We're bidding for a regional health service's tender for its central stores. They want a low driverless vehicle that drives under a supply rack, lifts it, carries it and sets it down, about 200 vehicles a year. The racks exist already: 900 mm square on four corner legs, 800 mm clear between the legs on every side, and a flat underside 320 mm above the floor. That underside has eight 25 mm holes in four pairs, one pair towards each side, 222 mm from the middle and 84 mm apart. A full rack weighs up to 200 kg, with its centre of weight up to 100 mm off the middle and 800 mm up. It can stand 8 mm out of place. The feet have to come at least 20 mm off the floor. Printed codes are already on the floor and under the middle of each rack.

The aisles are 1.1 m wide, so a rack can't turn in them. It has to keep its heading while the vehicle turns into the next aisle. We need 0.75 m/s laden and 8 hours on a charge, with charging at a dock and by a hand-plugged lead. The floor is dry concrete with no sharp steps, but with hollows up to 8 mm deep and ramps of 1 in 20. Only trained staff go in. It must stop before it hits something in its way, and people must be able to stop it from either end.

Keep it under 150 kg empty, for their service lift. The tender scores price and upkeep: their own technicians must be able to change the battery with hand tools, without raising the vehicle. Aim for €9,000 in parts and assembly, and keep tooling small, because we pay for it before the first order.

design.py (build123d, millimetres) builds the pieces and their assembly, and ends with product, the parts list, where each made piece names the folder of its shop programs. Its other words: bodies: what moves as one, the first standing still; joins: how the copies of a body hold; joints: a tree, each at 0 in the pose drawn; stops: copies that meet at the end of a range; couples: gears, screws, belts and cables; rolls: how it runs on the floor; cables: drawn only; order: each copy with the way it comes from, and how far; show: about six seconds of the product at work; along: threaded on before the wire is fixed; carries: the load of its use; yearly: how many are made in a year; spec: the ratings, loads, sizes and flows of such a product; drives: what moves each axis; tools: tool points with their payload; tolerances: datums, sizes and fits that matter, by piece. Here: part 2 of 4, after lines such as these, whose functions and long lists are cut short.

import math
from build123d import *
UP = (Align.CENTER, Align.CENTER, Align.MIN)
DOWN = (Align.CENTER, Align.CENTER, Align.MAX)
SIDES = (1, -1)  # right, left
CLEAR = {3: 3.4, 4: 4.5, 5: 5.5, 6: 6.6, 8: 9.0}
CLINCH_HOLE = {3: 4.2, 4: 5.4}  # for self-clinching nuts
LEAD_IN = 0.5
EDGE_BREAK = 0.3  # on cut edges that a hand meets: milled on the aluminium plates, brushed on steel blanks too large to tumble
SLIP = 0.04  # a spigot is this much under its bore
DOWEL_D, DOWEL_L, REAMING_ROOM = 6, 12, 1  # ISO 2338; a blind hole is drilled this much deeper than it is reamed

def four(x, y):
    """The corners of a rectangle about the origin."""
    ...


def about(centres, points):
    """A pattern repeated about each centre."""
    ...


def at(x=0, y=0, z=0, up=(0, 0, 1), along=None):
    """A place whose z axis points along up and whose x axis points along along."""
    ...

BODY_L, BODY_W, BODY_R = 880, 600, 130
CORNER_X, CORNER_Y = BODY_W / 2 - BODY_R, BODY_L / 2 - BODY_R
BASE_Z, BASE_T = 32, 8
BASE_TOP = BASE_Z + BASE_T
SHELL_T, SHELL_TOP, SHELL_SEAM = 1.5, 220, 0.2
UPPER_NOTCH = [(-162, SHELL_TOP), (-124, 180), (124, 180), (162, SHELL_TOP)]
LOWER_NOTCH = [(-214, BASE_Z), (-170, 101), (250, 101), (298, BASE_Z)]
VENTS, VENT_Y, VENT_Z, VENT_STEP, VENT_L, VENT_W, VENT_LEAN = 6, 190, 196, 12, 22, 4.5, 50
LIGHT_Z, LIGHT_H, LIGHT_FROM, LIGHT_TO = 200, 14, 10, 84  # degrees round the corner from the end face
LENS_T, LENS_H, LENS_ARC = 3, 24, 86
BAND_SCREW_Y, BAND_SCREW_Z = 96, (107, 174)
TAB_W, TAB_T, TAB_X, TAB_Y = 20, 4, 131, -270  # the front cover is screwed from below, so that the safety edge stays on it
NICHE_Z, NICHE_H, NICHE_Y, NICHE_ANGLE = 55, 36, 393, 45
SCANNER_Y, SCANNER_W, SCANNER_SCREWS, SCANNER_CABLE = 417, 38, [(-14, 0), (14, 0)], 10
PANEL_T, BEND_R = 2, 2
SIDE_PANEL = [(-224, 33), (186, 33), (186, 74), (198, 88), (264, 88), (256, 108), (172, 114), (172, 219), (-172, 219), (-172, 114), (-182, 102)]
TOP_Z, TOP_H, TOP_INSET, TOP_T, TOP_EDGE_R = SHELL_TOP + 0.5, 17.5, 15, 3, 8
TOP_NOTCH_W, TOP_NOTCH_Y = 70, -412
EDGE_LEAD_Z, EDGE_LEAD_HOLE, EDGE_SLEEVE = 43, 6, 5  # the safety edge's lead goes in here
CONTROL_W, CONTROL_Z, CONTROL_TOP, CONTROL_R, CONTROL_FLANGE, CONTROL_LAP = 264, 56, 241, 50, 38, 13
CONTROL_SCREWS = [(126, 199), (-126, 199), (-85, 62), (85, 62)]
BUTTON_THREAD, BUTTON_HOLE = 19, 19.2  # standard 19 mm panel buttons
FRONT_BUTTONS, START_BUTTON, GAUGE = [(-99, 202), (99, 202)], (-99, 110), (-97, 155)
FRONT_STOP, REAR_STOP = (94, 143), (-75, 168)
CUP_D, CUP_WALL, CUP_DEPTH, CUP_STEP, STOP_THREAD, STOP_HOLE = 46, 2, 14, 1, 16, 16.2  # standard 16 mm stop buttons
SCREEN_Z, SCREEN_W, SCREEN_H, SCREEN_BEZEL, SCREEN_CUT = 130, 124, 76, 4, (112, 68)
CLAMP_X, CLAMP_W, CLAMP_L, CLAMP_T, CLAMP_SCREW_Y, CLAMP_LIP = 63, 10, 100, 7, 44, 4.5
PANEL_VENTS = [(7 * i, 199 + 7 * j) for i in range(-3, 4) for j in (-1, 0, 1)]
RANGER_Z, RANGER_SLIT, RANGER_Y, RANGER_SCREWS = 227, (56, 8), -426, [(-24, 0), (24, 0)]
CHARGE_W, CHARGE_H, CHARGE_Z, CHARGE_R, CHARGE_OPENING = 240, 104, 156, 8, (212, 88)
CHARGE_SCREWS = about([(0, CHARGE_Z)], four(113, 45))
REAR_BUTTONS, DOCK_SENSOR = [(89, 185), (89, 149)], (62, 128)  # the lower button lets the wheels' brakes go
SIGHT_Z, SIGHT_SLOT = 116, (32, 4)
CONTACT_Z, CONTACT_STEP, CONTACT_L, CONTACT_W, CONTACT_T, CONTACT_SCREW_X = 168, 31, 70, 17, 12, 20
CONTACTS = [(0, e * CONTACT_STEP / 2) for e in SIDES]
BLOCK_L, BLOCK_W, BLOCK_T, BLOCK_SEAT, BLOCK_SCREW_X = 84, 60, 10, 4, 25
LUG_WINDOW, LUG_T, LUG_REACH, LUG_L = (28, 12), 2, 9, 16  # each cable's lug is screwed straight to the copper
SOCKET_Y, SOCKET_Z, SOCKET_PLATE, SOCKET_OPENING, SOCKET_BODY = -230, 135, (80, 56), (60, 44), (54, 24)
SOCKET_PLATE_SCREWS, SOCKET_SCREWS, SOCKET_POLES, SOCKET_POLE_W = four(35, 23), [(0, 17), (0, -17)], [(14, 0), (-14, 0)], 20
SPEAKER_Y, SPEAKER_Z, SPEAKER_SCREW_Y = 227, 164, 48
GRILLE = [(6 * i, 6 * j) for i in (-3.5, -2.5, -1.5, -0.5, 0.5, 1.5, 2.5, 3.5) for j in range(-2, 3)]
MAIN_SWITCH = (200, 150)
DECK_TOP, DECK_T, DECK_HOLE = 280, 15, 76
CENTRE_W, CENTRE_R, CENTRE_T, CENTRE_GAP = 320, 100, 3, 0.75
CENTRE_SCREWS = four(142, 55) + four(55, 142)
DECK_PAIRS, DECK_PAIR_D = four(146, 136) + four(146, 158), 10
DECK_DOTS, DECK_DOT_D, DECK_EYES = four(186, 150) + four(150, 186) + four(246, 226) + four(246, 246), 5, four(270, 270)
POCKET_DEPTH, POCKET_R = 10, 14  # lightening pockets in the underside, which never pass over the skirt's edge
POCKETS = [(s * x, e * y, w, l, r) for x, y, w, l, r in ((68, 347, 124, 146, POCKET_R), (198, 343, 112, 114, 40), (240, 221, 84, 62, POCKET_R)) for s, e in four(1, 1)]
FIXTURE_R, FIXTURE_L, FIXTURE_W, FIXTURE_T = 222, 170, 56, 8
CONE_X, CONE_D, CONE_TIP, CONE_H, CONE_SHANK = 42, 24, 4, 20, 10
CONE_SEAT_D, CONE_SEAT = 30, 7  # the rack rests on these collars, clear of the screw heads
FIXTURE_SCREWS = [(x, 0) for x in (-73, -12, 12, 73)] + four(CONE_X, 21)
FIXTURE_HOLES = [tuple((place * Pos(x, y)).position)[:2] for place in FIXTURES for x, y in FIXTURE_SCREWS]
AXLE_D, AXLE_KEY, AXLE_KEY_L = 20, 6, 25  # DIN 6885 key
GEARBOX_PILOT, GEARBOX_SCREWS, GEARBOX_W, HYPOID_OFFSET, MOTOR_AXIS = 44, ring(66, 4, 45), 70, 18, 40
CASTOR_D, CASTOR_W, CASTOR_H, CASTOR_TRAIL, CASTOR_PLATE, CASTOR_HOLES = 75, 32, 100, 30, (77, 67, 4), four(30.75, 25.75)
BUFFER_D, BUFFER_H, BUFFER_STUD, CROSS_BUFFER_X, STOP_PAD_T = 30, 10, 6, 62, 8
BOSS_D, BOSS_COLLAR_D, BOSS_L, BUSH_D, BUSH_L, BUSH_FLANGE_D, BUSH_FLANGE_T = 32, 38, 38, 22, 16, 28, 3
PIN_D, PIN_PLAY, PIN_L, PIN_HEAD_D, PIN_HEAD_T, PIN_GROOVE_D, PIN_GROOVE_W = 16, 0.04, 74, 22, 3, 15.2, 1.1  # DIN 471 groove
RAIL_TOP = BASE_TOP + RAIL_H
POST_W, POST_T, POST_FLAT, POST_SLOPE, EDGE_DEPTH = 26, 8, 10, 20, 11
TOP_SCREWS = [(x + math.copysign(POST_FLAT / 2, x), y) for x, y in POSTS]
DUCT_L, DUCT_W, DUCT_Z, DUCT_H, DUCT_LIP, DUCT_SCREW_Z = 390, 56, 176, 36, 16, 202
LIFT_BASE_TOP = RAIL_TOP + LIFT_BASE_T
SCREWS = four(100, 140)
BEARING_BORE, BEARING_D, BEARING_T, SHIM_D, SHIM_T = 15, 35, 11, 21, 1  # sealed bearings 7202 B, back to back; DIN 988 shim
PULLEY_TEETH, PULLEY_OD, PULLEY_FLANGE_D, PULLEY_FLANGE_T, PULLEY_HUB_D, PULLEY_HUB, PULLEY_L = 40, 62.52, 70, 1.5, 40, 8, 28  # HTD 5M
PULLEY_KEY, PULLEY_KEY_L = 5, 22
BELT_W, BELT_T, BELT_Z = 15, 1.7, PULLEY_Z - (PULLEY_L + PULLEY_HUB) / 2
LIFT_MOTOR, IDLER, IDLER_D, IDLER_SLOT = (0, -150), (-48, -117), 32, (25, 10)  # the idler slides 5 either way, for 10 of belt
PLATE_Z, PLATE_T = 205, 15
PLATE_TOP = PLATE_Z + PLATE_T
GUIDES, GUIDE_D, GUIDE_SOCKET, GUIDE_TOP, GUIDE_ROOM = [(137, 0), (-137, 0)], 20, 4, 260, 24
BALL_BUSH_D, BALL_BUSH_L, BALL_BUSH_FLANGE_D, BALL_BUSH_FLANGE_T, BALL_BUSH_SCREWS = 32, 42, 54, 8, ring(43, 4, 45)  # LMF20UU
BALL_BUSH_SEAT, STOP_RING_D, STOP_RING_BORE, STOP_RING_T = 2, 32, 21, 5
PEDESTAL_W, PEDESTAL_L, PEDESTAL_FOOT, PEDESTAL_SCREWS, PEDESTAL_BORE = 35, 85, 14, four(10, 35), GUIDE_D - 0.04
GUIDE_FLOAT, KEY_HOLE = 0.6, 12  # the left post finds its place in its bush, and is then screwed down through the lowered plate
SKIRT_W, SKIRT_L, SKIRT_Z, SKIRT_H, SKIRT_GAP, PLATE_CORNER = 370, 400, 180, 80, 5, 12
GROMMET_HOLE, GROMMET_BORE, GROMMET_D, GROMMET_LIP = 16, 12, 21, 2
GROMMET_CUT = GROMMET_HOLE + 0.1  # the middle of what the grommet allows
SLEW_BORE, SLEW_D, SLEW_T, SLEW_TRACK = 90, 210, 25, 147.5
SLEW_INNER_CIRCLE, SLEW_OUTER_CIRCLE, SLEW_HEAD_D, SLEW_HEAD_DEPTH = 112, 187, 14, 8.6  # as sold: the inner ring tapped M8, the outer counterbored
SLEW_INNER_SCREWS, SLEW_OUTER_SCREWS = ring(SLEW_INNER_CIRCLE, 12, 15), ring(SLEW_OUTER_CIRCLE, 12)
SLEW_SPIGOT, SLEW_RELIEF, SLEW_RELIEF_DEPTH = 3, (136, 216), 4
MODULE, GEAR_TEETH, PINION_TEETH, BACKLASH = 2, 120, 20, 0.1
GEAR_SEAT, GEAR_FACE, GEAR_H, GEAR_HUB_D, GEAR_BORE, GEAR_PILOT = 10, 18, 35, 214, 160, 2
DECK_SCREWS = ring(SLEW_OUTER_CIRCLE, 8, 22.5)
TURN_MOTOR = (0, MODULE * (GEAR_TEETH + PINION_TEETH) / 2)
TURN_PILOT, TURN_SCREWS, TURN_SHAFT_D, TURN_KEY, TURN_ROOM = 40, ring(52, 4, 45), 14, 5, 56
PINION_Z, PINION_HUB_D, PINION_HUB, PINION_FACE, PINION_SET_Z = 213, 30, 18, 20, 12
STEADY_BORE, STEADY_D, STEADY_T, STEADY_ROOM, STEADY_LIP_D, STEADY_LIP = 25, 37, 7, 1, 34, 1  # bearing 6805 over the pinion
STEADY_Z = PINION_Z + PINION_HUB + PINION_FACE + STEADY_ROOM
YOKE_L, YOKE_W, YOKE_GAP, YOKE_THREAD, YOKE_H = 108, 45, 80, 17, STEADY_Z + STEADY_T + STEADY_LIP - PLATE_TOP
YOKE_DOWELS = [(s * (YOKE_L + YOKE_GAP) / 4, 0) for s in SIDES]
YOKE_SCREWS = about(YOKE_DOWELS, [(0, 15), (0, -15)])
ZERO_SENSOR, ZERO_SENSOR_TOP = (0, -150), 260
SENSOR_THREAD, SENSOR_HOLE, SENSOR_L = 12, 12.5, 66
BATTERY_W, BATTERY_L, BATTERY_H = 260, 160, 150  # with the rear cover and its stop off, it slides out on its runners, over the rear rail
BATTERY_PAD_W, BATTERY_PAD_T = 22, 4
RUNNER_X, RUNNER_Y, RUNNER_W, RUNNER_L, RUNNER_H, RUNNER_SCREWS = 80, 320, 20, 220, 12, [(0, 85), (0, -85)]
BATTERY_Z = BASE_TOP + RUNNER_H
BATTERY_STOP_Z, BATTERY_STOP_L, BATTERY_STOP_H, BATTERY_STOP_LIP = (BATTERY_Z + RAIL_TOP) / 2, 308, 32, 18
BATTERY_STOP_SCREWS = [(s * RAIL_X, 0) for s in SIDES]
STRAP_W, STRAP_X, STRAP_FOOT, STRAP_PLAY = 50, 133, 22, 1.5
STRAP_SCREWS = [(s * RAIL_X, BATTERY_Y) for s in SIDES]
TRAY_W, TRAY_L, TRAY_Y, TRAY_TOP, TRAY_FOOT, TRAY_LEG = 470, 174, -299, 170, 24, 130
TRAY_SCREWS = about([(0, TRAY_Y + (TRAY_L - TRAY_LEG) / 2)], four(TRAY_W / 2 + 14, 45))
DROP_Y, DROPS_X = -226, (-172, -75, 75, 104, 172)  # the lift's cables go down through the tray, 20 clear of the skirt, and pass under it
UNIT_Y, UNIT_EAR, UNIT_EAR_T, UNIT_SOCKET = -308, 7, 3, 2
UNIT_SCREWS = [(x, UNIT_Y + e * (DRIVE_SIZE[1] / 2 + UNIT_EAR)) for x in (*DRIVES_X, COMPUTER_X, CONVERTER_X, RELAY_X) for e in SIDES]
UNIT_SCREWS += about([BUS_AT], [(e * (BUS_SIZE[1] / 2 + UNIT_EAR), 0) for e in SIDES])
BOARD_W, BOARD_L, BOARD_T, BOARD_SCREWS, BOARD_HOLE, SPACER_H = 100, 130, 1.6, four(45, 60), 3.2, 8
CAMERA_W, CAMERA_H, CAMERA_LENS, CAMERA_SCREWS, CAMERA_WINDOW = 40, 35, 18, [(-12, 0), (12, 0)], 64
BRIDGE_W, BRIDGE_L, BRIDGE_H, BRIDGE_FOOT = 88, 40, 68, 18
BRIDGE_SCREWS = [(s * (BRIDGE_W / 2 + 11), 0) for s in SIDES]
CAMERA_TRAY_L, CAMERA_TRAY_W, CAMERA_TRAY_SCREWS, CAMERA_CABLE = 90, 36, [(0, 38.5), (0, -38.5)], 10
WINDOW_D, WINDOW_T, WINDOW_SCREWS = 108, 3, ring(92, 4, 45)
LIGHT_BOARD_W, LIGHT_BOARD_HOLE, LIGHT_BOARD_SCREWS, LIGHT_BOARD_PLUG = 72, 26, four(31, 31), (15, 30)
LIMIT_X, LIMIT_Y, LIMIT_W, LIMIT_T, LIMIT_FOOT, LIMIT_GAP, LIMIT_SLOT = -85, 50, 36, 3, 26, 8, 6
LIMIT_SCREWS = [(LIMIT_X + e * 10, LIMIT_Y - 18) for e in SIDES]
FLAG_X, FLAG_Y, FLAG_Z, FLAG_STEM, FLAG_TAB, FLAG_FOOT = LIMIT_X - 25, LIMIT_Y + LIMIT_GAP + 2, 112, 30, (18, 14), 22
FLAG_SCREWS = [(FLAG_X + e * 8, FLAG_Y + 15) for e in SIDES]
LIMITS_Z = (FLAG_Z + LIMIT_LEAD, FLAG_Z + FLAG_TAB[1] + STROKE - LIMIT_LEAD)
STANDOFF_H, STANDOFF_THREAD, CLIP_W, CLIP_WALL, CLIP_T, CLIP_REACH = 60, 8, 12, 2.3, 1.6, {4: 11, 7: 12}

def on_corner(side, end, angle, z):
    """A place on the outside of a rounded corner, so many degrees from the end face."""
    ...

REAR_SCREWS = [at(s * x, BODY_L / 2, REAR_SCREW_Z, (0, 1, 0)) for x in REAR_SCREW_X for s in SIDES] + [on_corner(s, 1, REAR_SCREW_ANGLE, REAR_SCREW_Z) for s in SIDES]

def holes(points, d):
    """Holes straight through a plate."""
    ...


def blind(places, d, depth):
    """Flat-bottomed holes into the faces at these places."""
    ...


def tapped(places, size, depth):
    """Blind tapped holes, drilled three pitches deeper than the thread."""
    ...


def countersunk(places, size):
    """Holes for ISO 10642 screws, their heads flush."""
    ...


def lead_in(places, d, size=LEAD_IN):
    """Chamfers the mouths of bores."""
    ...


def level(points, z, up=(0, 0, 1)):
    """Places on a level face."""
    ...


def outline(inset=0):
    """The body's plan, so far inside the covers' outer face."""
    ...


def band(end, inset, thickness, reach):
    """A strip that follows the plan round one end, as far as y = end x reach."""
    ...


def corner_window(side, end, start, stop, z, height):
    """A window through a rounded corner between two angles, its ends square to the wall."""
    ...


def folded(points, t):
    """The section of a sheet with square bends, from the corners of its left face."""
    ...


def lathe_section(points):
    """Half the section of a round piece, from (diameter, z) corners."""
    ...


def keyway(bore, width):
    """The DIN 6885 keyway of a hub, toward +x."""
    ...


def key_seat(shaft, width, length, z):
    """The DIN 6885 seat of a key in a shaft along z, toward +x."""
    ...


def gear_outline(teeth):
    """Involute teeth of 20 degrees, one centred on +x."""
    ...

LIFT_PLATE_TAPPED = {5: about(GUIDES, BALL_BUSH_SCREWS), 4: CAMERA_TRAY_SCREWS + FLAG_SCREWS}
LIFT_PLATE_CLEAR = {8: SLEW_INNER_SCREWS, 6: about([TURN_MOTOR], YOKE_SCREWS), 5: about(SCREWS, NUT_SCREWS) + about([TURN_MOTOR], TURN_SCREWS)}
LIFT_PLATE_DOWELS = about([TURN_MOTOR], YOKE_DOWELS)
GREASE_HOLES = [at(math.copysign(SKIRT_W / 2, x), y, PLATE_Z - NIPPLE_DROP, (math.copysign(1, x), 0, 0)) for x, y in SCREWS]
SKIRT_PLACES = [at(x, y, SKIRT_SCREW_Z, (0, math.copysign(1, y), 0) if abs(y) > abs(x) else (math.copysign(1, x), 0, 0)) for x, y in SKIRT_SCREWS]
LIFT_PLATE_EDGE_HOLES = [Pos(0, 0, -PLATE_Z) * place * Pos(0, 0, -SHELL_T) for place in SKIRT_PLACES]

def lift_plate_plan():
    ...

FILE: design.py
def make_lift_plate():
    with BuildPart() as plate:
        extrude(lift_plate_plan(), amount=PLATE_T)
        for inside, depth in ((SLEW_BORE - SLIP, SLEW_SPIGOT), (SLEW_RELIEF[0], SLEW_RELIEF_DEPTH)):  # the inner ring's spigot and seat; room under the outer ring
            with BuildSketch(Plane.XY.offset(PLATE_T)):
                Circle(SLEW_RELIEF[1] / 2)
                Circle(inside / 2, mode=Mode.SUBTRACT)
            extrude(amount=-depth, mode=Mode.SUBTRACT)
        chamfer(plate.faces().group_by(Axis.Z)[-1].sort_by(SortBy.AREA)[0].outer_wire().edges(), LEAD_IN)
        holes([TURN_MOTOR], TURN_PILOT)
        lead_in(level([TURN_MOTOR], 0, (0, 0, -1)), TURN_PILOT)
        blind(level(GUIDES, 0, (0, 0, -1)), BALL_BUSH_FLANGE_D + SLIP, BALL_BUSH_SEAT)
        lead_in(level(GUIDES, 0, (0, 0, -1)), BALL_BUSH_FLANGE_D + SLIP)
        holes(about(GUIDES[1:], PEDESTAL_SCREWS), KEY_HOLE)
        holes([ZERO_SENSOR], SENSOR_HOLE)
        holes(LIFT_PLATE_DOWELS, DOWEL_D)
        for size, points in LIFT_PLATE_CLEAR.items():
            holes(points, CLEAR[size])
        for size, points in LIFT_PLATE_TAPPED.items():
            holes(points, size)
        tapped(LIFT_PLATE_EDGE_HOLES, 4, EDGE_DEPTH)
    return plate.part


def make_skirt_half():
    x, y = SKIRT_W / 2, SKIRT_L / 2
    with BuildPart() as skirt:
        with BuildSketch(Plane.XY.offset(SKIRT_Z)):
            add(folded([(-x, SHELL_SEAM), (-x, y), (x, y), (x, SHELL_SEAM)], SHELL_T))
        extrude(amount=SKIRT_H)
        with Locations(*SKIRT_PLACES):
            Hole(CLEAR[4] / 2, 2 * SHELL_T)
        blind(GREASE_HOLES, GROMMET_CUT, SHELL_T)
    return skirt.part


# ================================================================ turntable and deck
GEAR_SEAT_D, GEAR_SPIGOT_D = SLEW_D + 0.08, GEAR_HUB_D - 0.2  # F7 over the bearing; an easy register in the deck
GEAR_PROFILE = [(SLEW_D + 2 * LEAD_IN, 0), (MODULE * (GEAR_TEETH + 2), 0), (MODULE * (GEAR_TEETH + 2), GEAR_FACE), (GEAR_SPIGOT_D, GEAR_FACE), (GEAR_SPIGOT_D, GEAR_H - LEAD_IN),
                (GEAR_SPIGOT_D - 2 * LEAD_IN, GEAR_H), (GEAR_BORE, GEAR_H), (GEAR_BORE, GEAR_SEAT), (GEAR_SEAT_D, GEAR_SEAT), (GEAR_SEAT_D, LEAD_IN)]


def make_ring_gear():
    with BuildPart() as gear:
        extrude(gear_outline(GEAR_TEETH), amount=GEAR_FACE, dir=(0, 0, 1))
        Hole(GEAR_HUB_D / 2 + LEAD_IN)
        revolve(lathe_section([(min(d, GEAR_HUB_D + 4 * LEAD_IN), z) for d, z in GEAR_PROFILE]), Axis.Z)
        holes(SLEW_OUTER_SCREWS + DECK_SCREWS, 8)
    return gear.part


PINION_SET = at(PINION_HUB_D / 2, 0, PINION_SET_Z, (1, 0, 0))
PINION_L = STEADY_Z + STEADY_T - PINION_Z
PINION_JOURNAL_D = STEADY_BORE - 0.01  # g6: the inner ring floats on it, and the gearbox alone locates the pinion endwise
PINION_JOURNAL = [(PINION_JOURNAL_D - 2 * LEAD_IN, PINION_L), (PINION_JOURNAL_D, PINION_L - LEAD_IN), (PINION_JOURNAL_D, PINION_HUB + PINION_FACE)]


def make_pinion():
    with BuildPart() as pinion:
        extrude(Pos(0, 0, PINION_HUB) * gear_outline(PINION_TEETH), amount=PINION_FACE, dir=(0, 0, 1))
        Cylinder(PINION_HUB_D / 2, PINION_HUB, align=UP)
        revolve(lathe_section([(0, PINION_L), *PINION_JOURNAL, (0, PINION_HUB + PINION_FACE)]), Axis.Z)
        Hole(TURN_SHAFT_D / 2)
        lead_in([at(up=(0, 0, -1))], TURN_SHAFT_D)
        extrude(keyway(TURN_SHAFT_D, TURN_KEY), amount=PINION_L, mode=Mode.SUBTRACT)
        blind([PINION_SET], 5, PINION_HUB_D / 2)
    return pinion.part


STEADY_SEAT_D = STEADY_D - 0.02  # N7 for the outer ring of a 6805
YOKE_ROOM, YOKE_DOWEL_HOLE, YOKE_DOWEL_DEPTH = STEADY_Z - PLATE_TOP, DOWEL_D + 0.05, 9  # the dowels are tight in the plate and slip into the yoke


def make_pinion_yoke():
    with BuildPart() as yoke:
        Box(YOKE_L, YOKE_W, YOKE_H, align=UP)
        Box(YOKE_GAP, YOKE_W, YOKE_ROOM, align=UP, mode=Mode.SUBTRACT)
        Hole(STEADY_LIP_D / 2)
        seat = [at(z=YOKE_ROOM, up=(0, 0, -1))]
        blind(seat, STEADY_SEAT_D, STEADY_T)
        lead_in(seat, STEADY_SEAT_D)
        blind(level(YOKE_DOWELS, 0, (0, 0, -1)), YOKE_DOWEL_HOLE, YOKE_DOWEL_DEPTH)
        blind(level(YOKE_DOWELS, 0, (0, 0, -1)), YOKE_DOWEL_HOLE - 0.2, YOKE_DOWEL_DEPTH + REAMING_ROOM)
        tapped(level(YOKE_SCREWS, 0, (0, 0, -1)), 6, YOKE_THREAD)
    return yoke.part


DECK_TAPPED = {8: DECK_EYES, 6: FIXTURE_HOLES + [ZERO_SENSOR], 3: CENTRE_SCREWS + WINDOW_SCREWS}
DECK_OPEN_HOLES = [(DECK_PAIRS, DECK_PAIR_D), (DECK_DOTS, DECK_DOT_D), (DECK_EYES, 8)]


def deck_plan():
    with BuildSketch() as plan:
        add(outline())
        Circle(DECK_HOLE / 2, mode=Mode.SUBTRACT)
    return plan.sketch


def make_deck():
    with BuildPart() as deck:
        extrude(deck_plan(), amount=DECK_T)
        chamfer(deck.faces().sort_by(Axis.Z)[-1].outer_wire().edges(), 2 * LEAD_IN)
        with BuildSketch(Plane.XY.offset(DECK_T)):
            RectangleRounded(CENTRE_W + 2 * CENTRE_GAP, CENTRE_W + 2 * CENTRE_GAP, CENTRE_R + CENTRE_GAP)
        extrude(amount=-CENTRE_T, mode=Mode.SUBTRACT)
        with BuildSketch():
            for x, y, w, l, r in POCKETS:
                with Locations((x, y)):
                    RectangleRounded(w, l, r)
        extrude(amount=POCKET_DEPTH, mode=Mode.SUBTRACT)
        blind([at(up=(0, 0, -1))], GEAR_HUB_D, GEAR_PILOT)
        chamfer(deck.edges().group_by(Axis.Z)[0] + deck.faces().sort_by(Axis.Z)[-1].inner_wires().edges(), EDGE_BREAK)
        countersunk(level(DECK_SCREWS, DECK_T - CENTRE_T), 8)
        holes(DECK_PAIRS, DECK_PAIR_D)
        holes(DECK_DOTS, DECK_DOT_D)
        for size, points in DECK_TAPPED.items():
            holes(points, size)
        for points, d in DECK_OPEN_HOLES:
            lead_in(level(points, DECK_T), d, EDGE_BREAK)
    return deck.part


def centre_plan():
    with BuildSketch() as plan:
        RectangleRounded(CENTRE_W, CENTRE_W, CENTRE_R)
        Circle(DECK_HOLE / 2, mode=Mode.SUBTRACT)
    return plan.sketch


def make_centre_plate():
    with BuildPart() as plate:
        extrude(centre_plan(), amount=CENTRE_T)
        chamfer(plate.edges().group_by(Axis.Z)[-1], EDGE_BREAK)
        countersunk(level(CENTRE_SCREWS, CENTRE_T), 3)
    return plate.part


def make_deck_window():
    with BuildPart() as window:  # keeps dust and drips off the camera
        Cylinder(WINDOW_D / 2, WINDOW_T, align=UP)
        holes(WINDOW_SCREWS, CLEAR[3] + 0.4)
    return window.part


CONES = [(s * CONE_X, 0) for s in SIDES]


def fixture_plan():
    with BuildSketch() as plan:
        RectangleRounded(FIXTURE_L, FIXTURE_W, BEND_R)
    return plan.sketch


def make_fixture_plate():
    with BuildPart() as plate:
        extrude(fixture_plan(), amount=FIXTURE_T)
        holes(FIXTURE_SCREWS, CLEAR[6])
        holes(CONES, CONE_SHANK)
    return plate.part


CONE_PRESS, CONE_LAND = 0.04, 3
CONE_PROFILE = [(CONE_SHANK - 2 * LEAD_IN, LEAD_IN - FIXTURE_T), (CONE_SHANK + CONE_PRESS, 2 * LEAD_IN - FIXTURE_T), (CONE_SHANK + CONE_PRESS, 0), (CONE_SEAT_D, 0),
                (CONE_SEAT_D, CONE_SEAT), (CONE_D, CONE_SEAT), (CONE_D, CONE_SEAT + CONE_LAND), (CONE_TIP, CONE_H)]


def make_locating_cone():
    with BuildPart() as cone:
        revolve(lathe_section([(0, CONE_PROFILE[0][1]), *CONE_PROFILE, (0, CONE_H)]), Axis.Z)
    return cone.part


# ================================================================ covers and panels
def end_cover(end):
    """What the two white covers share: the side cut-outs, vents, light slots and screw holes."""
    with BuildPart() as cover:
        with BuildSketch(Plane.XY.offset(BASE_Z)):
            add(band(end, 0, SHELL_T, SHELL_SEAM / 2))
        extrude(amount=SHELL_TOP - BASE_Z)
        with BuildSketch(Plane.YZ):
            Polygon(*UPPER_NOTCH, align=None)
            Polygon(*LOWER_NOTCH, align=None)
            with Locations(*[(end * (VENT_Y + k * VENT_STEP), VENT_Z) for k in range(VENTS)]):
                SlotOverall(VENT_L, VENT_W, rotation=end * VENT_LEAN)
            with Locations(*[(end * BAND_SCREW_Y, z) for z in BAND_SCREW_Z]):
                Circle(CLEAR[5] / 2)
        extrude(amount=BODY_W, both=True, mode=Mode.SUBTRACT)
        for side in SIDES:
            with Locations(*[on_corner(side, end, angle, LIGHT_Z) for angle in (LIGHT_FROM, LIGHT_TO)]):
                Hole(LIGHT_H / 2, 2 * SHELL_T)
            add(corner_window(side, end, LIGHT_FROM, LIGHT_TO, LIGHT_Z, LIGHT_H), mode=Mode.SUBTRACT)
        if end > 0:
            with Locations(*REAR_SCREWS):
                Hole(CLEAR[4] / 2, 2 * SHELL_T)
    return cover.part


def brushed(blank):
    """A white cover with the cut edges of both faces broken; the holes for clinch nuts are drilled afterwards, and stay sharp."""
    def outside(point):
        return math.hypot(max(abs(point.X) - CORNER_X, 0), max(abs(point.Y) - CORNER_Y, 0)) > BODY_R - SHELL_T / 2

    def drilled(edge):
        return edge.geom_type == GeomType.CIRCLE and math.isclose(2 * edge.radius, CLINCH_HOLE[3])

    with BuildPart() as cover:
        add(blank)
        skins = [face for face in cover.faces() if len({outside(corner) for corner in face.vertices()}) == 1]
        edges = [edge for face in skins for edge in face.edges()]
        chamfer([edge for edge in edges if edges.count(edge) == 1 and not drilled(edge)], EDGE_BREAK)
    return cover.part


def on_front(x, z, out=0):
    return at(x, -BODY_L / 2 - out, z, (0, -1, 0))


def on_rear(x, z, out=0):
    return at(x, BODY_L / 2 + out, z, (0, 1, 0))


def on_side(side, y, z, out=0):
    return at(side * (BODY_W / 2 + out), y, z, (side, 0, 0))


def control_outline(inset):
    """The control panel from the front: square above, round below."""
    with BuildSketch() as shape:
        with Locations((0, CONTROL_Z + inset)):
            RectangleRounded(CONTROL_W - 2 * inset, DECK_TOP, CONTROL_R - inset, align=(Align.CENTER, Align.MIN))
    return shape.sketch


FRONT_COVER_NUTS = [on_front(x, z) for x, z in CONTROL_SCREWS] + [on_side(1, y, z) for y, z in about([(SOCKET_Y, SOCKET_Z)], SOCKET_PLATE_SCREWS)]
REAR_COVER_NUTS = [on_rear(x, z) for x, z in CHARGE_SCREWS]


def front_cover_blank():
    with BuildPart() as cover:
        add(end_cover(-1))
        with BuildSketch(Plane.XZ):
            add(control_outline(CONTROL_LAP))
        extrude(amount=BODY_L, mode=Mode.SUBTRACT)
        with BuildSketch(Plane.YZ):
            with Locations((SOCKET_Y, SOCKET_Z)):
                RectangleRounded(*SOCKET_OPENING, BEND_R)
        extrude(amount=BODY_W, mode=Mode.SUBTRACT)
        blind(FRONT_COVER_NUTS, CLINCH_HOLE[3], SHELL_T)
        blind([on_front(0, EDGE_LEAD_Z)], EDGE_LEAD_HOLE, SHELL_T)
    return cover.part


def make_front_cover():
    return brushed(front_cover_blank())


SPEAKER_SCREWS = [(SPEAKER_Y + e * SPEAKER_SCREW_Y, SPEAKER_Z) for e in SIDES]


def scanner_slot(bottom, top):
    """A slot across the rear face that runs on into both corners."""
    with BuildPart() as slot:
        with Locations((0, BODY_L / 2, (bottom + top) / 2)):
            Box(2 * CORNER_X, 8 * SHELL_T, top - bottom)
        for side in SIDES:
            add(corner_window(side, 1, 0, NICHE_ANGLE, (bottom + top) / 2, top - bottom))
    return slot.part


def rear_sill_blank():
    with BuildPart() as sill:  # rolled on its own, butt-welded into the cover and ground flush
        add(end_cover(1))
        add(scanner_slot(0, NICHE_Z), mode=Mode.INTERSECT)
    return sill.part


def make_rear_sill():
    return brushed(rear_sill_blank())


def rear_cover_blank():
    with BuildPart() as cover:
        add(end_cover(1))
        with BuildSketch(Plane.XZ):
            with Locations((0, CHARGE_Z)):
                RectangleRounded(*CHARGE_OPENING, CHARGE_R)
        extrude(amount=-BODY_L, mode=Mode.SUBTRACT)
        add(scanner_slot(0, NICHE_Z + NICHE_H), mode=Mode.SUBTRACT)
        blind([on_side(1, y, z) for y, z in about([(SPEAKER_Y, SPEAKER_Z)], GRILLE)], 2 * SHELL_T, SHELL_T)
        blind([on_side(1, y, z) for y, z in SPEAKER_SCREWS], CLEAR[3], SHELL_T)
        blind([on_side(-1, *MAIN_SWITCH)], BUTTON_HOLE, SHELL_T)
        blind(REAR_COVER_NUTS, CLINCH_HOLE[3], SHELL_T)
    return cover.part


def make_rear_cover():
    return brushed(rear_cover_blank())


NICHE_W = 524


def make_scanner_niche():
    with BuildPart() as niche:
        with BuildSketch(Plane.YZ):
            add(folded([(BODY_L / 2, NICHE_Z + NICHE_H), (NICHE_Y, NICHE_Z + NICHE_H), (NICHE_Y, NICHE_Z), (BODY_L / 2, NICHE_Z)], SHELL_T))
        extrude(amount=NICHE_W / 2, both=True)
        extrude(outline(SHELL_T), amount=SHELL_TOP, mode=Mode.INTERSECT)
        roof = NICHE_Z + NICHE_H + SHELL_T
        blind(level(about([(0, SCANNER_Y)], SCANNER_SCREWS), roof), CLEAR[3], SHELL_T)
        blind(level([(0, SCANNER_Y)], roof), SCANNER_CABLE, SHELL_T)
    return niche.part


def side_panel_blank():
    with BuildPart() as panel:
        with BuildSketch() as plan:
            Polygon(*SIDE_PANEL, align=None)
            fillet(plan.vertices(), BEND_R)
        extrude(amount=PANEL_T)
        holes([(e * BAND_SCREW_Y, z) for e in SIDES for z in BAND_SCREW_Z], CLEAR[5])
    return panel.part


def make_side_panel():
    with BuildPart() as panel:
        add(side_panel_blank())
        chamfer(panel.edges().filter_by(Plane.XY), EDGE_BREAK)
    return panel.part


TOP_SLOPE = math.atan(TOP_INSET / TOP_H)


def hood(wall, below=0):
    """The top cover's form so far inside its outer face, carried on so far below its edge."""
    with BuildPart() as form:
        with BuildSketch(Plane.XY.offset(-below)):
            add(outline(wall / math.cos(TOP_SLOPE) - below * math.tan(TOP_SLOPE)))
        extrude(amount=TOP_H + below - wall, taper=math.degrees(TOP_SLOPE))
        fillet(form.edges().group_by(Axis.Z)[-1], TOP_EDGE_R - wall)
    return form.part


def top_openings():
    with BuildSketch() as openings:
        RectangleRounded(SKIRT_W + 2 * SKIRT_GAP, SKIRT_L + 2 * SKIRT_GAP, TOP_EDGE_R)
        with Locations((0, TOP_NOTCH_Y)):
            RectangleRounded(TOP_NOTCH_W, TOP_NOTCH_W, TOP_EDGE_R, align=(Align.CENTER, Align.MAX))
    return openings.sketch


def make_top_cover():
    with BuildPart() as cover:
        add(hood(0))
        add(hood(TOP_T, 1), mode=Mode.SUBTRACT)
        extrude(top_openings(), amount=TOP_H, mode=Mode.SUBTRACT)
        holes(TOP_SCREWS, CLEAR[6])  # room for the plastic to grow
    return cover.part


CLAMP_SCREWS = about([(0, SCREEN_Z)], four(CLAMP_X, CLAMP_SCREW_Y))
PANEL_NUTS = [on_front(x, z, PANEL_T) for x, z in CLAMP_SCREWS]
CUP_HOLE = CUP_D - 2 * CUP_STEP + 0.3


def make_control_panel():
    face = -BODY_L / 2 - PANEL_T
    with BuildPart() as panel:
        with BuildSketch(Plane.YZ):
            add(folded([(face, CONTROL_Z), (face, CONTROL_TOP), (face + CONTROL_FLANGE, CONTROL_TOP)], PANEL_T))
        extrude(amount=CONTROL_W / 2, both=True)
        with BuildSketch(Plane.XZ):
            add(control_outline(0))
            with Locations((0, SCREEN_Z)):
                RectangleRounded(*SCREEN_CUT, BEND_R / 2, mode=Mode.SUBTRACT)
            with Locations((0, RANGER_Z)):
                SlotOverall(*RANGER_SLIT, mode=Mode.SUBTRACT)
            for points, d in (([*FRONT_BUTTONS, START_BUTTON, GAUGE], BUTTON_HOLE), ([FRONT_STOP], CUP_HOLE), (CONTROL_SCREWS, CLEAR[3] + 0.4), (CLAMP_SCREWS, CLINCH_HOLE[3]), (PANEL_VENTS, 2.5)):
                with Locations(*points):
                    Circle(d / 2, mode=Mode.SUBTRACT)
        extrude(amount=BODY_L, mode=Mode.INTERSECT)
        blind(level(about([(0, RANGER_Y)], RANGER_SCREWS), CONTROL_TOP), CLEAR[3], PANEL_T)
    return panel.part


BLOCK_SCREWS = [(s * BLOCK_SCREW_X, 0) for s in SIDES]
CONTACT_SCREWS = [(s * CONTACT_SCREW_X, 0) for s in SIDES]


def make_charge_panel():
    with BuildPart() as panel:
        with BuildSketch():
            with Locations((0, CHARGE_Z)):
                RectangleRounded(CHARGE_W, CHARGE_H, CHARGE_R)
            with Locations(*about([(0, CONTACT_Z)], CONTACTS)):
                SlotOverall(CONTACT_L + 2 * PANEL_T, CONTACT_W + 2 * PANEL_T, mode=Mode.SUBTRACT)
            with Locations((0, SIGHT_Z)):
                SlotOverall(*SIGHT_SLOT, mode=Mode.SUBTRACT)
        extrude(amount=PANEL_T)
        holes(REAR_BUTTONS, BUTTON_HOLE)
        holes([REAR_STOP], CUP_HOLE)
        holes([DOCK_SENSOR], SENSOR_HOLE)
        holes(CHARGE_SCREWS, CLEAR[3] + 0.4)
        holes(about([(0, CONTACT_Z)], BLOCK_SCREWS), CLEAR[4])
    return panel.part


def make_stop_cup():
    with BuildPart() as cup:
        Cylinder(CUP_D / 2 - CUP_STEP, PANEL_T, align=DOWN)
        with Locations((0, 0, -PANEL_T)):
            Cylinder(CUP_D / 2, CUP_DEPTH + CUP_WALL - PANEL_T, align=DOWN)
        blind([at()], CUP_D - 2 * CUP_WALL, CUP_DEPTH)
        Hole(STOP_HOLE / 2)
    return cup.part


CLAMP_REBATE, CLAMP_REBATE_R = SCREEN_H + 6, 3.5


def make_screen_clamp():
    with BuildPart() as clamp:
        Box(CLAMP_W, CLAMP_L, CLAMP_T, align=UP)
        chamfer(clamp.edges().group_by(Axis.Z)[-1], 2 * LEAD_IN)
        with BuildSketch():
            with Locations((CLAMP_LIP - CLAMP_W / 2, 0)):
                RectangleRounded(2 * CLAMP_W, CLAMP_REBATE, CLAMP_REBATE_R, align=(Align.MAX, Align.CENTER))
        extrude(amount=SCREEN_BEZEL, mode=Mode.SUBTRACT)
        holes([(0, e * CLAMP_SCREW_Y) for e in SIDES], CLEAR[3])
    return clamp.part


CONTACT_TAPPED, CONTACT_THREAD, CONTACT_PLAY = [*CONTACT_SCREWS, (0, 0)], 7.5, 0.4


def make_charging_contact():
    with BuildPart() as contact:
        with BuildSketch():
            SlotOverall(CONTACT_L, CONTACT_W)
        extrude(amount=CONTACT_T)
        chamfer(contact.edges().group_by(Axis.Z)[-1], 2 * LEAD_IN)
        tapped(level(CONTACT_TAPPED, 0, (0, 0, -1)), 4, CONTACT_THREAD)
    return contact.part


def make_contact_block():
    with BuildPart() as block:
        Box(BLOCK_L, BLOCK_W, BLOCK_T, align=DOWN)
        with BuildSketch():
            with Locations(*CONTACTS):
                SlotOverall(CONTACT_L + CONTACT_PLAY, CONTACT_W + CONTACT_PLAY)
        extrude(amount=-BLOCK_SEAT, mode=Mode.SUBTRACT)
        with BuildSketch():
            with Locations(*CONTACTS):
                SlotOverall(*LUG_WINDOW)
        extrude(amount=-BLOCK_T, mode=Mode.SUBTRACT)
        holes(about(CONTACTS, CONTACT_SCREWS), CLEAR[4])
        holes(BLOCK_SCREWS, 4)
    return block.part


def make_socket_plate():
    with BuildPart() as plate:
        with BuildSketch():
            RectangleRounded(*SOCKET_PLATE, BEND_R)
            with Locations(*SOCKET_POLES):
                RectangleRounded(SOCKET_POLE_W + 1, SOCKET_POLE_W + 1, BEND_R / 2, mode=Mode.SUBTRACT)
        extrude(amount=PANEL_T)
        holes(SOCKET_PLATE_SCREWS + SOCKET_SCREWS, CLEAR[3])
    return plate.part


def corner_strip(inset, t, height, arc):
    """A strip that lies in a corner of the covers, centred on +x."""
    with BuildPart() as strip:
        with BuildSketch(Plane.XZ.rotated((0, 0, -arc / 2))):
            with Locations((BODY_R - inset - t / 2, 0)):
                Rectangle(t, height)
        revolve(axis=Axis.Z, revolution_arc=arc)
    return strip.part


def make_light_lens():
    return corner_strip(SHELL_T, LENS_T, LENS_H, LENS_ARC)


def make_cover_tab():
    with BuildPart() as tab:
        Box(TAB_W, TAB_W, TAB_T, align=UP)
        Hole(2.5)  # M5
    return tab.part


# ================================================================ trays and brackets
def hat(width, height, foot):
    """A hat section standing on y = 0: outer width and height, and a foot at each side."""
    x = width / 2
    return folded([(-x - foot, PANEL_T), (-x, PANEL_T), (-x, height), (x, height), (x, PANEL_T), (x + foot, PANEL_T)], PANEL_T)


TRAY_H = TRAY_TOP - BASE_TOP
TRAY_NUTS = {4: about([(0, -TRAY_Y)], UNIT_SCREWS), 3: about([(0, UNIT_Y - TRAY_Y)], BOARD_SCREWS)}


def make_electrical_tray():
    with BuildPart() as tray:
        with BuildSketch(Plane.XZ):
            add(hat(TRAY_W, TRAY_H, TRAY_FOOT))
        extrude(amount=TRAY_L / 2, both=True)
        for s in SIDES:  # the legs stop short of the front corners
            with Locations((s * (TRAY_W / 2 - 3 * PANEL_T + TRAY_FOOT), -TRAY_LEG / 2)):
                Box(2 * TRAY_FOOT, TRAY_L - TRAY_LEG, TRAY_H, align=UP, mode=Mode.SUBTRACT)
        holes(about([(0, -TRAY_Y)], TRAY_SCREWS), CLEAR[5])
        holes([(x, DROP_Y - TRAY_Y) for x in DROPS_X], GROMMET_CUT)
        for size, points in TRAY_NUTS.items():
            holes(points, CLINCH_HOLE[size])
    return tray.part


def make_cable_tray():
    with BuildPart() as tray:
        with BuildSketch(Plane.XZ):
            add(folded([(0, DUCT_H), (0, 0), (-DUCT_W, 0), (-DUCT_W, DUCT_LIP)], SHELL_T))
        extrude(amount=DUCT_L / 2, both=True)
        blind([at(0, e * BAND_SCREW_Y, DUCT_SCREW_Z - DUCT_Z, (1, 0, 0)) for e in SIDES], CLEAR[5], SHELL_T)
    return tray.part


STRAP_H = BATTERY_Z + BATTERY_H + STRAP_PLAY + PANEL_T - RAIL_TOP  # the battery slides through it

def make_battery_strap():
    with BuildPart() as strap:
        with BuildSketch(Plane.XZ):
            add(hat(2 * (STRAP_X + PANEL_T), STRAP_H, STRAP_FOOT))
        extrude(amount=STRAP_W / 2, both=True)
        holes([(x, 0) for x, y in STRAP_SCREWS], CLEAR[6] + 0.4)
    return strap.part


def make_battery_stop():
    """It lies on the rails' ends with its face z = 0; y is up."""
    low = -BATTERY_PAD_W / 2 - 1
    with BuildPart() as stop:
        with BuildSketch(Plane.YZ):
            add(folded([(low + BATTERY_STOP_H, BATTERY_STOP_LIP), (low + BATTERY_STOP_H, 0), (low, 0)], PANEL_T))
        extrude(amount=BATTERY_STOP_L / 2, both=True)
        holes(BATTERY_STOP_SCREWS, CLEAR[6] + 0.4)
    return stop.part


def make_battery_runner():
    with BuildPart() as runner:
        Box(RUNNER_W, RUNNER_L, RUNNER_H, align=UP)
        countersunk(level(RUNNER_SCREWS, RUNNER_H), 4)
    return runner.part


def make_battery_pad():
    with BuildPart() as pad:
        with BuildSketch():
            RectangleRounded(BATTERY_W - 20, BATTERY_PAD_W, BEND_R)
        extrude(amount=BATTERY_PAD_T)
    return pad.part


def make_camera_bridge():
    with BuildPart() as bridge:
        with BuildSketch(Plane.XZ):
            add(hat(BRIDGE_W, BRIDGE_H, BRIDGE_FOOT))
        extrude(amount=BRIDGE_L / 2, both=True)
        holes(BRIDGE_SCREWS, CLEAR[4])
        holes(CAMERA_SCREWS, CLEAR[3])
    return bridge.part


def make_camera_tray():
    with BuildPart() as tray:
        with BuildSketch():
            RectangleRounded(CAMERA_TRAY_W, CAMERA_TRAY_L, 2 * BEND_R)
        extrude(amount=PANEL_T)
        Hole(CAMERA_CABLE / 2)
        holes(CAMERA_TRAY_SCREWS, CLEAR[4])
        holes(CAMERA_SCREWS, CLEAR[3])
    return tray.part


def make_limit_bracket():
    with BuildPart() as bracket:
        with BuildSketch(Plane.YZ):
            add(folded([(0, LIMITS_Z[1] + LIMIT_SLOT / 2 + SENSOR_THREAD - LIFT_BASE_TOP), (0, 0), (-LIMIT_FOOT, 0)], LIMIT_T))
        extrude(amount=LIMIT_W / 2, both=True)
        with BuildSketch(Plane.XZ):
            with Locations(*[(0, z - LIFT_BASE_TOP) for z in LIMITS_Z]):
                SlotCenterToCenter(LIMIT_SLOT, SENSOR_HOLE, rotation=90)
        extrude(amount=LIMIT_T, mode=Mode.SUBTRACT)
        holes(about([(-LIMIT_X, -LIMIT_Y)], LIMIT_SCREWS), CLEAR[4])
    return bracket.part


def make_limit_flag():
    foot = FLAG_Z - PLATE_Z
    with BuildPart() as flag:
        with BuildSketch(Plane.YZ):
            add(folded([(0, foot), (0, 0), (FLAG_FOOT, 0)], PANEL_T))
        extrude(amount=FLAG_STEM / 2, both=True)
        with Locations((FLAG_STEM / 2, 0, foot)):
            Box(FLAG_TAB[0], PANEL_T, FLAG_TAB[1], align=Align.MIN)
        holes(about([(-FLAG_X, -FLAG_Y)], FLAG_SCREWS), CLEAR[4])
    return flag.part


def make_control_board():
    with BuildPart() as board:
        Box(BOARD_W, BOARD_L, BOARD_T, align=UP)
        holes(BOARD_SCREWS, BOARD_HOLE)
    return board.part


def make_light_board():
    with BuildPart() as board:
        Box(LIGHT_BOARD_W, LIGHT_BOARD_W, BOARD_T, align=UP)
        Hole(LIGHT_BOARD_HOLE / 2)
        holes(LIGHT_BOARD_SCREWS, BOARD_HOLE)
    return board.part


# ================================================================ bought units
GEARBOX_FOOT, GEARBOX_REACH, MOTOR_W, MOTOR_L, BRAKE_L, MOTOR_PLUG, OUTPUT_D, OUTPUT_DEPTH, PILOT_H, UNIT_THREAD = 35, 50, 60, 90, 45, 100, 26, 20, 4, 12


def pilot(d):
    """A gearbox's chamfered pilot, for a bore of this size."""
    revolve(lathe_section([(0, 0), (d - SLIP, 0), (d - SLIP, PILOT_H - LEAD_IN), (d - SLIP - 2 * LEAD_IN, PILOT_H), (0, PILOT_H)]), Axis.Z)


def make_gearmotor(hand):
    """Hypoid gearbox with its face on z = 0; the motor lies along +x, set off toward hand x y."""
    with BuildPart() as case:
        with BuildSketch():
            with Locations(((GEARBOX_REACH - GEARBOX_FOOT) / 2, hand * (GEARBOX_REACH - GEARBOX_FOOT) / 2)):
                RectangleRounded(GEARBOX_FOOT + GEARBOX_REACH, GEARBOX_FOOT + GEARBOX_REACH, 6)
        extrude(amount=-GEARBOX_W)
        pilot(GEARBOX_PILOT)
        motor = Plane(at(GEARBOX_REACH - 6, hand * HYPOID_OFFSET, -MOTOR_AXIS, (1, 0, 0)))
        with BuildSketch(motor) as frame:
            Rectangle(MOTOR_W, MOTOR_W)
            chamfer(frame.vertices(), 7)
        extrude(amount=MOTOR_L + 6)
        with Locations(motor.location):  # brake and encoder
            Cylinder(MOTOR_W / 2 - 2, MOTOR_L + BRAKE_L + 6, align=UP)
        with Locations((MOTOR_PLUG, hand * (HYPOID_OFFSET + MOTOR_W / 2), -MOTOR_AXIS)):  # keyed socket
            Box(22, 24, 22)
        blind([at(z=PILOT_H)], OUTPUT_D + 0.2, OUTPUT_DEPTH)
        tapped(level(GEARBOX_SCREWS, 0), 6, UNIT_THREAD)
    return case.part


def make_output(shoulder_d, shoulder, d, length, key, key_l):
    """The keyed output shaft of a gearbox whose face is z = 0; only a drive wheel's has an M6 centre hole."""
    with BuildPart() as shaft:
        revolve(lathe_section([(0, PILOT_H - OUTPUT_DEPTH + 0.1), (shoulder_d, PILOT_H - OUTPUT_DEPTH + 0.1), (shoulder_d, shoulder), (d, shoulder), (d, shoulder + length - LEAD_IN), (d - 2 * LEAD_IN, shoulder + length), (0, shoulder + length)]), Axis.Z)
        key_seat(d, key, key_l, shoulder + length / 2)
        if d == AXLE_D:
            tapped([at(z=shoulder + length)], 6, UNIT_THREAD + 4)
    return shaft.part


TURN_GEARBOX_D, TURN_GEARBOX_L, TURN_MOTOR_W, TURN_MOTOR_L, TURN_SHOULDER_D, TURN_SHAFT_L = 60, 66, 40, 102, 17, 32


def make_turn_gearmotor():
    with BuildPart() as case:
        Cylinder(TURN_GEARBOX_D / 2, TURN_GEARBOX_L, align=DOWN)
        pilot(TURN_PILOT)
        with BuildSketch() as frame:
            Rectangle(TURN_MOTOR_W, TURN_MOTOR_W)
            chamfer(frame.vertices(), 4)
        extrude(amount=-TURN_GEARBOX_L - TURN_MOTOR_L)
        with Locations((0, -TURN_MOTOR_W / 2, -TURN_GEARBOX_L - 14)):  # keyed socket
            Box(18, 18, 18)
        blind([at(z=PILOT_H)], TURN_SHOULDER_D + 0.2, OUTPUT_DEPTH)
        tapped(level(TURN_SCREWS, 0), 5, UNIT_THREAD)
    return case.part


def make_key(width, length):
    """DIN 6885 A, lying along z on the floor x = 0."""
    with BuildPart() as key:
        with BuildSketch(Plane((0, 0, 0), (0, 0, 1), (1, 0, 0))):
            SlotOverall(length, width)
        extrude(amount=width)
    return key.part


RACE_D, RACE_H, FORK_T, FORK_GAP, KING_PIN, CASTOR_AXLE = 50, 9, 4, 36, 10, 10
CASTOR_WHEEL = at(-CASTOR_TRAIL, 0, CASTOR_D / 2 - CASTOR_H, (0, 1, 0))


def make_castor_plate():
    t = CASTOR_PLATE[2]
    with BuildPart() as plate:
        Box(*CASTOR_PLATE, align=DOWN)
        fillet(plate.edges().filter_by(Axis.Z), 6)
        holes(CASTOR_HOLES, 8.2)
        under = -t - RACE_H - FORK_T - 0.2
        revolve(lathe_section([(0, -t), (36, -t), (46, -t - 4), (KING_PIN, -t - 4), (KING_PIN, under), (15, under), (10, under - 2.4), (0, under - 2.4)]), Axis.Z)  # upper race and king pin
    return plate.part


def make_castor_fork():
    top, axle = -CASTOR_PLATE[2] - RACE_H, CASTOR_D / 2 - CASTOR_H
    with BuildPart() as fork:
        with BuildSketch(Plane.YZ):
            with Locations((0, top - CASTOR_H)):
                RectangleRounded(FORK_GAP + 2 * FORK_T, 2 * CASTOR_H, 2.5 * FORK_T)
                RectangleRounded(FORK_GAP, 2 * CASTOR_H - 2 * FORK_T, 1.5 * FORK_T, mode=Mode.SUBTRACT)
        extrude(amount=CASTOR_D, both=True)
        with BuildSketch(Plane.XZ):
            Polygon((RACE_D / 2, top), (-RACE_D / 2, top), (-RACE_D / 2, top - 15), (-CASTOR_TRAIL - 12, axle - 5), (-CASTOR_TRAIL - 5, axle - 12), (-CASTOR_TRAIL + 7, axle - 12), (RACE_D / 2, top - RACE_H), align=None)
        extrude(amount=CASTOR_D, both=True, mode=Mode.INTERSECT)
        with Locations((0, 0, top)):  # lower race
            Cone(RACE_D / 2, 23, RACE_H / 2 + 0.4, align=UP)
        Hole(KING_PIN / 2 + 0.1)
        with Locations(CASTOR_WHEEL):
            Cylinder(CASTOR_AXLE / 2, FORK_GAP + 2 * FORK_T + 12)
        for side in SIDES:  # bolt head and nut
            with BuildSketch(Plane(at(-CASTOR_TRAIL, side * (FORK_GAP / 2 + FORK_T), axle, (0, side, 0)))):
                RegularPolygon(0.8 * CASTOR_AXLE, 6, major_radius=False)
            extrude(amount=5)
    return fork.part


def make_castor_wheel():
    with BuildPart() as wheel:
        Cylinder(CASTOR_D / 2, CASTOR_W)
        fillet(wheel.edges().filter_by(GeomType.CIRCLE), 4)
        blind([at(z=s * CASTOR_W / 2, up=(0, 0, s)) for s in SIDES], 52, 5)
        Cylinder(9, FORK_GAP - 0.4)
        Hole(CASTOR_AXLE / 2 + 0.05)
    return wheel.part


def make_round(points):
    """A plain round part from the (diameter, z) corners of its section."""
    with BuildPart() as part:
        revolve(lathe_section(points), Axis.Z)
    return part.part


def make_ring(bore, d, height):
    return make_round([(bore, 0), (d, 0), (d, height), (bore, height)])


DOWEL_NOSE = 0.6


def make_dowel():
    with BuildPart() as pin:
        Cylinder(DOWEL_D / 2, DOWEL_L, align=UP)
        chamfer(pin.edges().filter_by(GeomType.CIRCLE), DOWEL_NOSE)
    return pin.part


def make_flanged_bush():
    d = BUSH_D + 0.04  # r7, for an H7 bore
    return make_round([(PIN_D, BUSH_FLANGE_T), (BUSH_FLANGE_D, BUSH_FLANGE_T), (BUSH_FLANGE_D, 0), (d, 0), (d, BUSH_FLANGE_T - BUSH_L), (PIN_D, BUSH_FLANGE_T - BUSH_L)])


def make_circlip():
    with BuildPart() as clip:
        with BuildSketch():
            with Locations((-0.5, 0)):
                Circle(PIN_GROOVE_D / 2 + 1.8)
            with Locations((PIN_GROOVE_D / 2 + 1.6, 2.4), (PIN_GROOVE_D / 2 + 1.6, -2.4)):
                Circle(1.9)
                Circle(0.85, mode=Mode.SUBTRACT)
            Circle(PIN_GROOVE_D / 2, mode=Mode.SUBTRACT)
            Rectangle(PIN_D, 1.2, align=(Align.MIN, Align.CENTER), mode=Mode.SUBTRACT)
        extrude(amount=1)
    return clip.part


def make_outer_ring(bore, d, width):
    inside = d - 0.3 * (d - bore)
    return make_round([(inside, 0), (d, 0), (d, width), (inside, width), (inside, 0.7 * width), ((inside + d) / 2, width / 2), (inside, 0.3 * width)])


def make_inner_ring(bore, d, width):
    """A ball bearing's inner ring, with its balls and both seals drawn as one ridge."""
    land, ridge = bore + 0.3 * (d - bore), d - 0.3 * (d - bore) - 0.1
    side = [(bore, 0), (land, 0), (land, LEAD_IN), (ridge, LEAD_IN), (ridge, 0.3 * width)]
    return make_round([*side, ((ridge + d - 0.1) / 2, width / 2), *[(x, width - z) for x, z in side[::-1]]])


def make_buffer():
    return make_round([(0, -BUFFER_STUD), (6, -BUFFER_STUD), (6, 0), (BUFFER_D, 0), (BUFFER_D, BUFFER_H - 1), (BUFFER_D - 2, BUFFER_H), (0, BUFFER_H)])


GREASE_NIPPLE_D = 6  # thread, major diameter
GREASE_NIPPLE_DEEP = 5.5  # length of the thread
GREASE_NIPPLE_AF = 7  # hexagon, across flats
GREASE_NIPPLE_BODY = 3  # height of the hexagon
GREASE_NIPPLE_ANGLE = 0  # the head's lean from the thread's axis
GREASE_NIPPLE_Z = 3  # height at which the head's axis leaves the thread's
GREASE_NIPPLE_OUT = 0  # along the head's axis to its foot
GREASE_NIPPLE_HEAD = 6.5  # diameter of the head's bead, which the coupler grips


def make_grease_nipple_nipple():
    lean = math.radians(GREASE_NIPPLE_ANGLE)
    along = (math.sin(lean), 0, math.cos(lean))
    with BuildPart() as nipple:
        Cylinder(GREASE_NIPPLE_D / 2, GREASE_NIPPLE_DEEP, align=(Align.CENTER, Align.CENTER, Align.MAX))
        chamfer(nipple.edges().group_by(Axis.Z)[0], 0.6)
        with BuildSketch():
            RegularPolygon(GREASE_NIPPLE_AF / 2, 6, major_radius=False, rotation=30)  # a flat faces +x
        extrude(amount=GREASE_NIPPLE_BODY)
        with BuildSketch(Plane(origin=(0, 0, GREASE_NIPPLE_Z), x_dir=(along[2], 0, -along[0]), z_dir=(0, -1, 0))):  # half the head
            f = GREASE_NIPPLE_OUT
            Polygon((0, 0), (3, 0), (3, f), (2.45, f + 1.4), (2.45, f + 2.8), (GREASE_NIPPLE_HEAD / 2, f + 3.8), (GREASE_NIPPLE_HEAD / 2, f + 4.9), (1.6, f + 7.5), (0, f + 7.5), align=None)
        revolve(axis=Axis((0, 0, GREASE_NIPPLE_Z), along))
        with Locations(Plane(origin=(0, 0, GREASE_NIPPLE_Z), x_dir=(along[2], 0, -along[0]), z_dir=along).offset(GREASE_NIPPLE_OUT + 7.5)):
            Cylinder(1, 1, mode=Mode.SUBTRACT)
            with Locations((0, 0, -0.9)):
                Sphere(0.9)  # the ball that closes it
        with Locations((0, 0, -GREASE_NIPPLE_DEEP)):
            Cylinder(1.25, GREASE_NIPPLE_DEEP + GREASE_NIPPLE_Z, align=(Align.CENTER, Align.CENTER, Align.MIN), mode=Mode.SUBTRACT)
    return nipple.part


def make_grommet(t, skin=0):
    """For a sheet that reaches from z = 0 down to -t; a blind one has a skin."""
    with BuildPart() as grommet:
        with Locations((0, 0, 0), (0, 0, -t - GROMMET_LIP)):
            Cylinder(GROMMET_D / 2, GROMMET_LIP, align=UP)
        fillet(grommet.edges().filter_by(GeomType.CIRCLE), 0.4 * GROMMET_LIP)
        Cylinder(GROMMET_HOLE / 2, t, align=DOWN)
        blind([at(z=GROMMET_LIP - skin)], GROMMET_BORE, t + 2 * GROMMET_LIP)
    return grommet.part


PULLEY_SET = at(PULLEY_HUB_D / 2, 0, PULLEY_HUB / 2, (1, 0, 0))


def make_pulley():
    with BuildPart() as pulley:
        with BuildSketch(Plane.XY.offset(PULLEY_HUB)):
            Circle(PULLEY_OD / 2)
            with PolarLocations(PULLEY_OD / 2, PULLEY_TEETH):
                SlotOverall(4.3, 3.1, mode=Mode.SUBTRACT)
        extrude(amount=PULLEY_L - PULLEY_HUB)
        with Locations((0, 0, PULLEY_HUB), (0, 0, PULLEY_L - PULLEY_FLANGE_T)):
            Cylinder(PULLEY_FLANGE_D / 2, PULLEY_FLANGE_T, align=UP)
        Cylinder(PULLEY_HUB_D / 2, PULLEY_HUB, align=UP)
        Hole(BEARING_BORE / 2)
        extrude(keyway(BEARING_BORE, PULLEY_KEY), amount=PULLEY_L, mode=Mode.SUBTRACT)
        blind([PULLEY_SET], 5, PULLEY_HUB_D / 2)
    return pulley.part


def belt_face(out):
    """What the belt encloses, so far out from its toothed side; it passes the idler with its back."""
    wheels = [(Vector(*p), PULLEY_OD / 2 + out) for p in (*SCREWS[:3], LIFT_MOTOR, SCREWS[3])]
    wheels.insert(3, (Vector(*IDLER), out - BELT_T - IDLER_D / 2))
    spans = []
    for (a, ra), (b, rb) in zip(wheels, wheels[1:] + wheels[:1]):
        normal = (b - a).normalized().rotate(Axis.Z, -math.degrees(math.acos((ra - rb) / (b - a).length)))
        spans.append((a + normal * ra, b + normal * rb))
    with BuildSketch() as face:
        with BuildLine():
            for (start, stop), (leave, _) in zip(spans, spans[1:] + spans[:1]):
                Line(start, stop)
                TangentArc(stop, leave, tangent=stop - start)
        make_face()
    return face.sketch


def make_belt():
    with BuildPart() as belt:  # its teeth are left off
        with BuildSketch():
            add(belt_face(BELT_T))
            add(belt_face(0), mode=Mode.SUBTRACT)
        extrude(amount=BELT_W / 2, both=True)
    return belt.part


IDLER_W, IDLER_STEM, IDLER_BORE, IDLER_L, T_NUT_W, T_NUT_HEAD = 19, 24, 8.4, 32, 15, 6


def make_idler_stud():
    """The hollow stud and the inner rings of an idler, hanging under z = 0."""
    top, foot = BELT_Z + IDLER_W / 2 - RAIL_TOP + LEAD_IN, BELT_Z - IDLER_W / 2 - RAIL_TOP - LEAD_IN
    return make_round([(IDLER_BORE, 0), (IDLER_STEM, 0), (IDLER_STEM, top), (15, top), (15, foot), (IDLER_STEM, foot), (IDLER_STEM, -IDLER_L), (IDLER_BORE, -IDLER_L)])


def make_t_nut():
    """DIN 508: its neck keeps it from turning in the slot, so that one key from below sets the belt."""
    with BuildPart() as nut:
        Box(T_NUT_W, T_NUT_W, T_NUT_HEAD, align=UP)
        Box(IDLER_SLOT[1] - 0.4, T_NUT_W, T_NUT_HEAD, align=DOWN)
        Hole(4)  # M8
    return nut.part


def make_standoff():
    with BuildPart() as standoff:
        with BuildSketch():
            RegularPolygon(4, 6, major_radius=False)
        extrude(amount=STANDOFF_H)
        Cylinder(2.5, STANDOFF_THREAD, align=DOWN)  # M5
        tapped([at(z=STANDOFF_H)], 5, UNIT_THREAD)
    return standoff.part


def make_p_clip(d):
    """The cable runs along y."""
    with BuildPart() as clip:  # band and rubber liner in one
        with BuildSketch(Plane.XZ):
            Rectangle(CLIP_REACH[d] + CLIP_W / 2, CLIP_T, align=Align.MIN)
            with Locations((0, d / 2 + CLIP_WALL)):
                Circle(d / 2 + CLIP_WALL)
                Circle(d / 2, mode=Mode.SUBTRACT)
        extrude(amount=CLIP_W / 2, both=True)
        holes([(CLIP_REACH[d], 0)], 5.3)
    return clip.part


def make_cable_lug():
    """A tubular lug bent square; its palm lies on z = 0."""
    with BuildPart() as lug:
        with BuildSketch():
            with Locations((LUG_REACH / 2, 0)):
                SlotCenterToCenter(LUG_REACH, 8.5)
        extrude(amount=LUG_T)
        with Locations((LUG_REACH, 0)):
            Cylinder(3.25, LUG_L, align=UP)
        Hole(2.15)
    return lug.part


def make_ball_bush():
    with BuildPart() as bush:
        Cylinder(BALL_BUSH_FLANGE_D / 2, BALL_BUSH_FLANGE_T, align=DOWN)
        Cylinder(BALL_BUSH_D / 2, BALL_BUSH_L, align=DOWN)
        Hole((GUIDE_D + SLIP) / 2)
        holes(BALL_BUSH_SCREWS, CLEAR[5])
    return bush.part


SLEW_ROLLER = 7  # half the diagonal of a roller


def make_slew_outer_ring():
    track, middle = SLEW_TRACK + 0.5, SLEW_T / 2
    with BuildPart() as outer:
        revolve(lathe_section([(track, 0), (SLEW_D, 0), (SLEW_D, SLEW_T), (track, SLEW_T), (track, middle + SLEW_ROLLER), (SLEW_TRACK + 2 * SLEW_ROLLER + 0.1, middle), (track, middle - SLEW_ROLLER)]), Axis.Z)
        with Locations(*level(SLEW_OUTER_SCREWS, 0, (0, 0, -1))):
            CounterBoreHole(CLEAR[8] / 2, SLEW_HEAD_D / 2, SLEW_HEAD_DEPTH)
    return outer.part
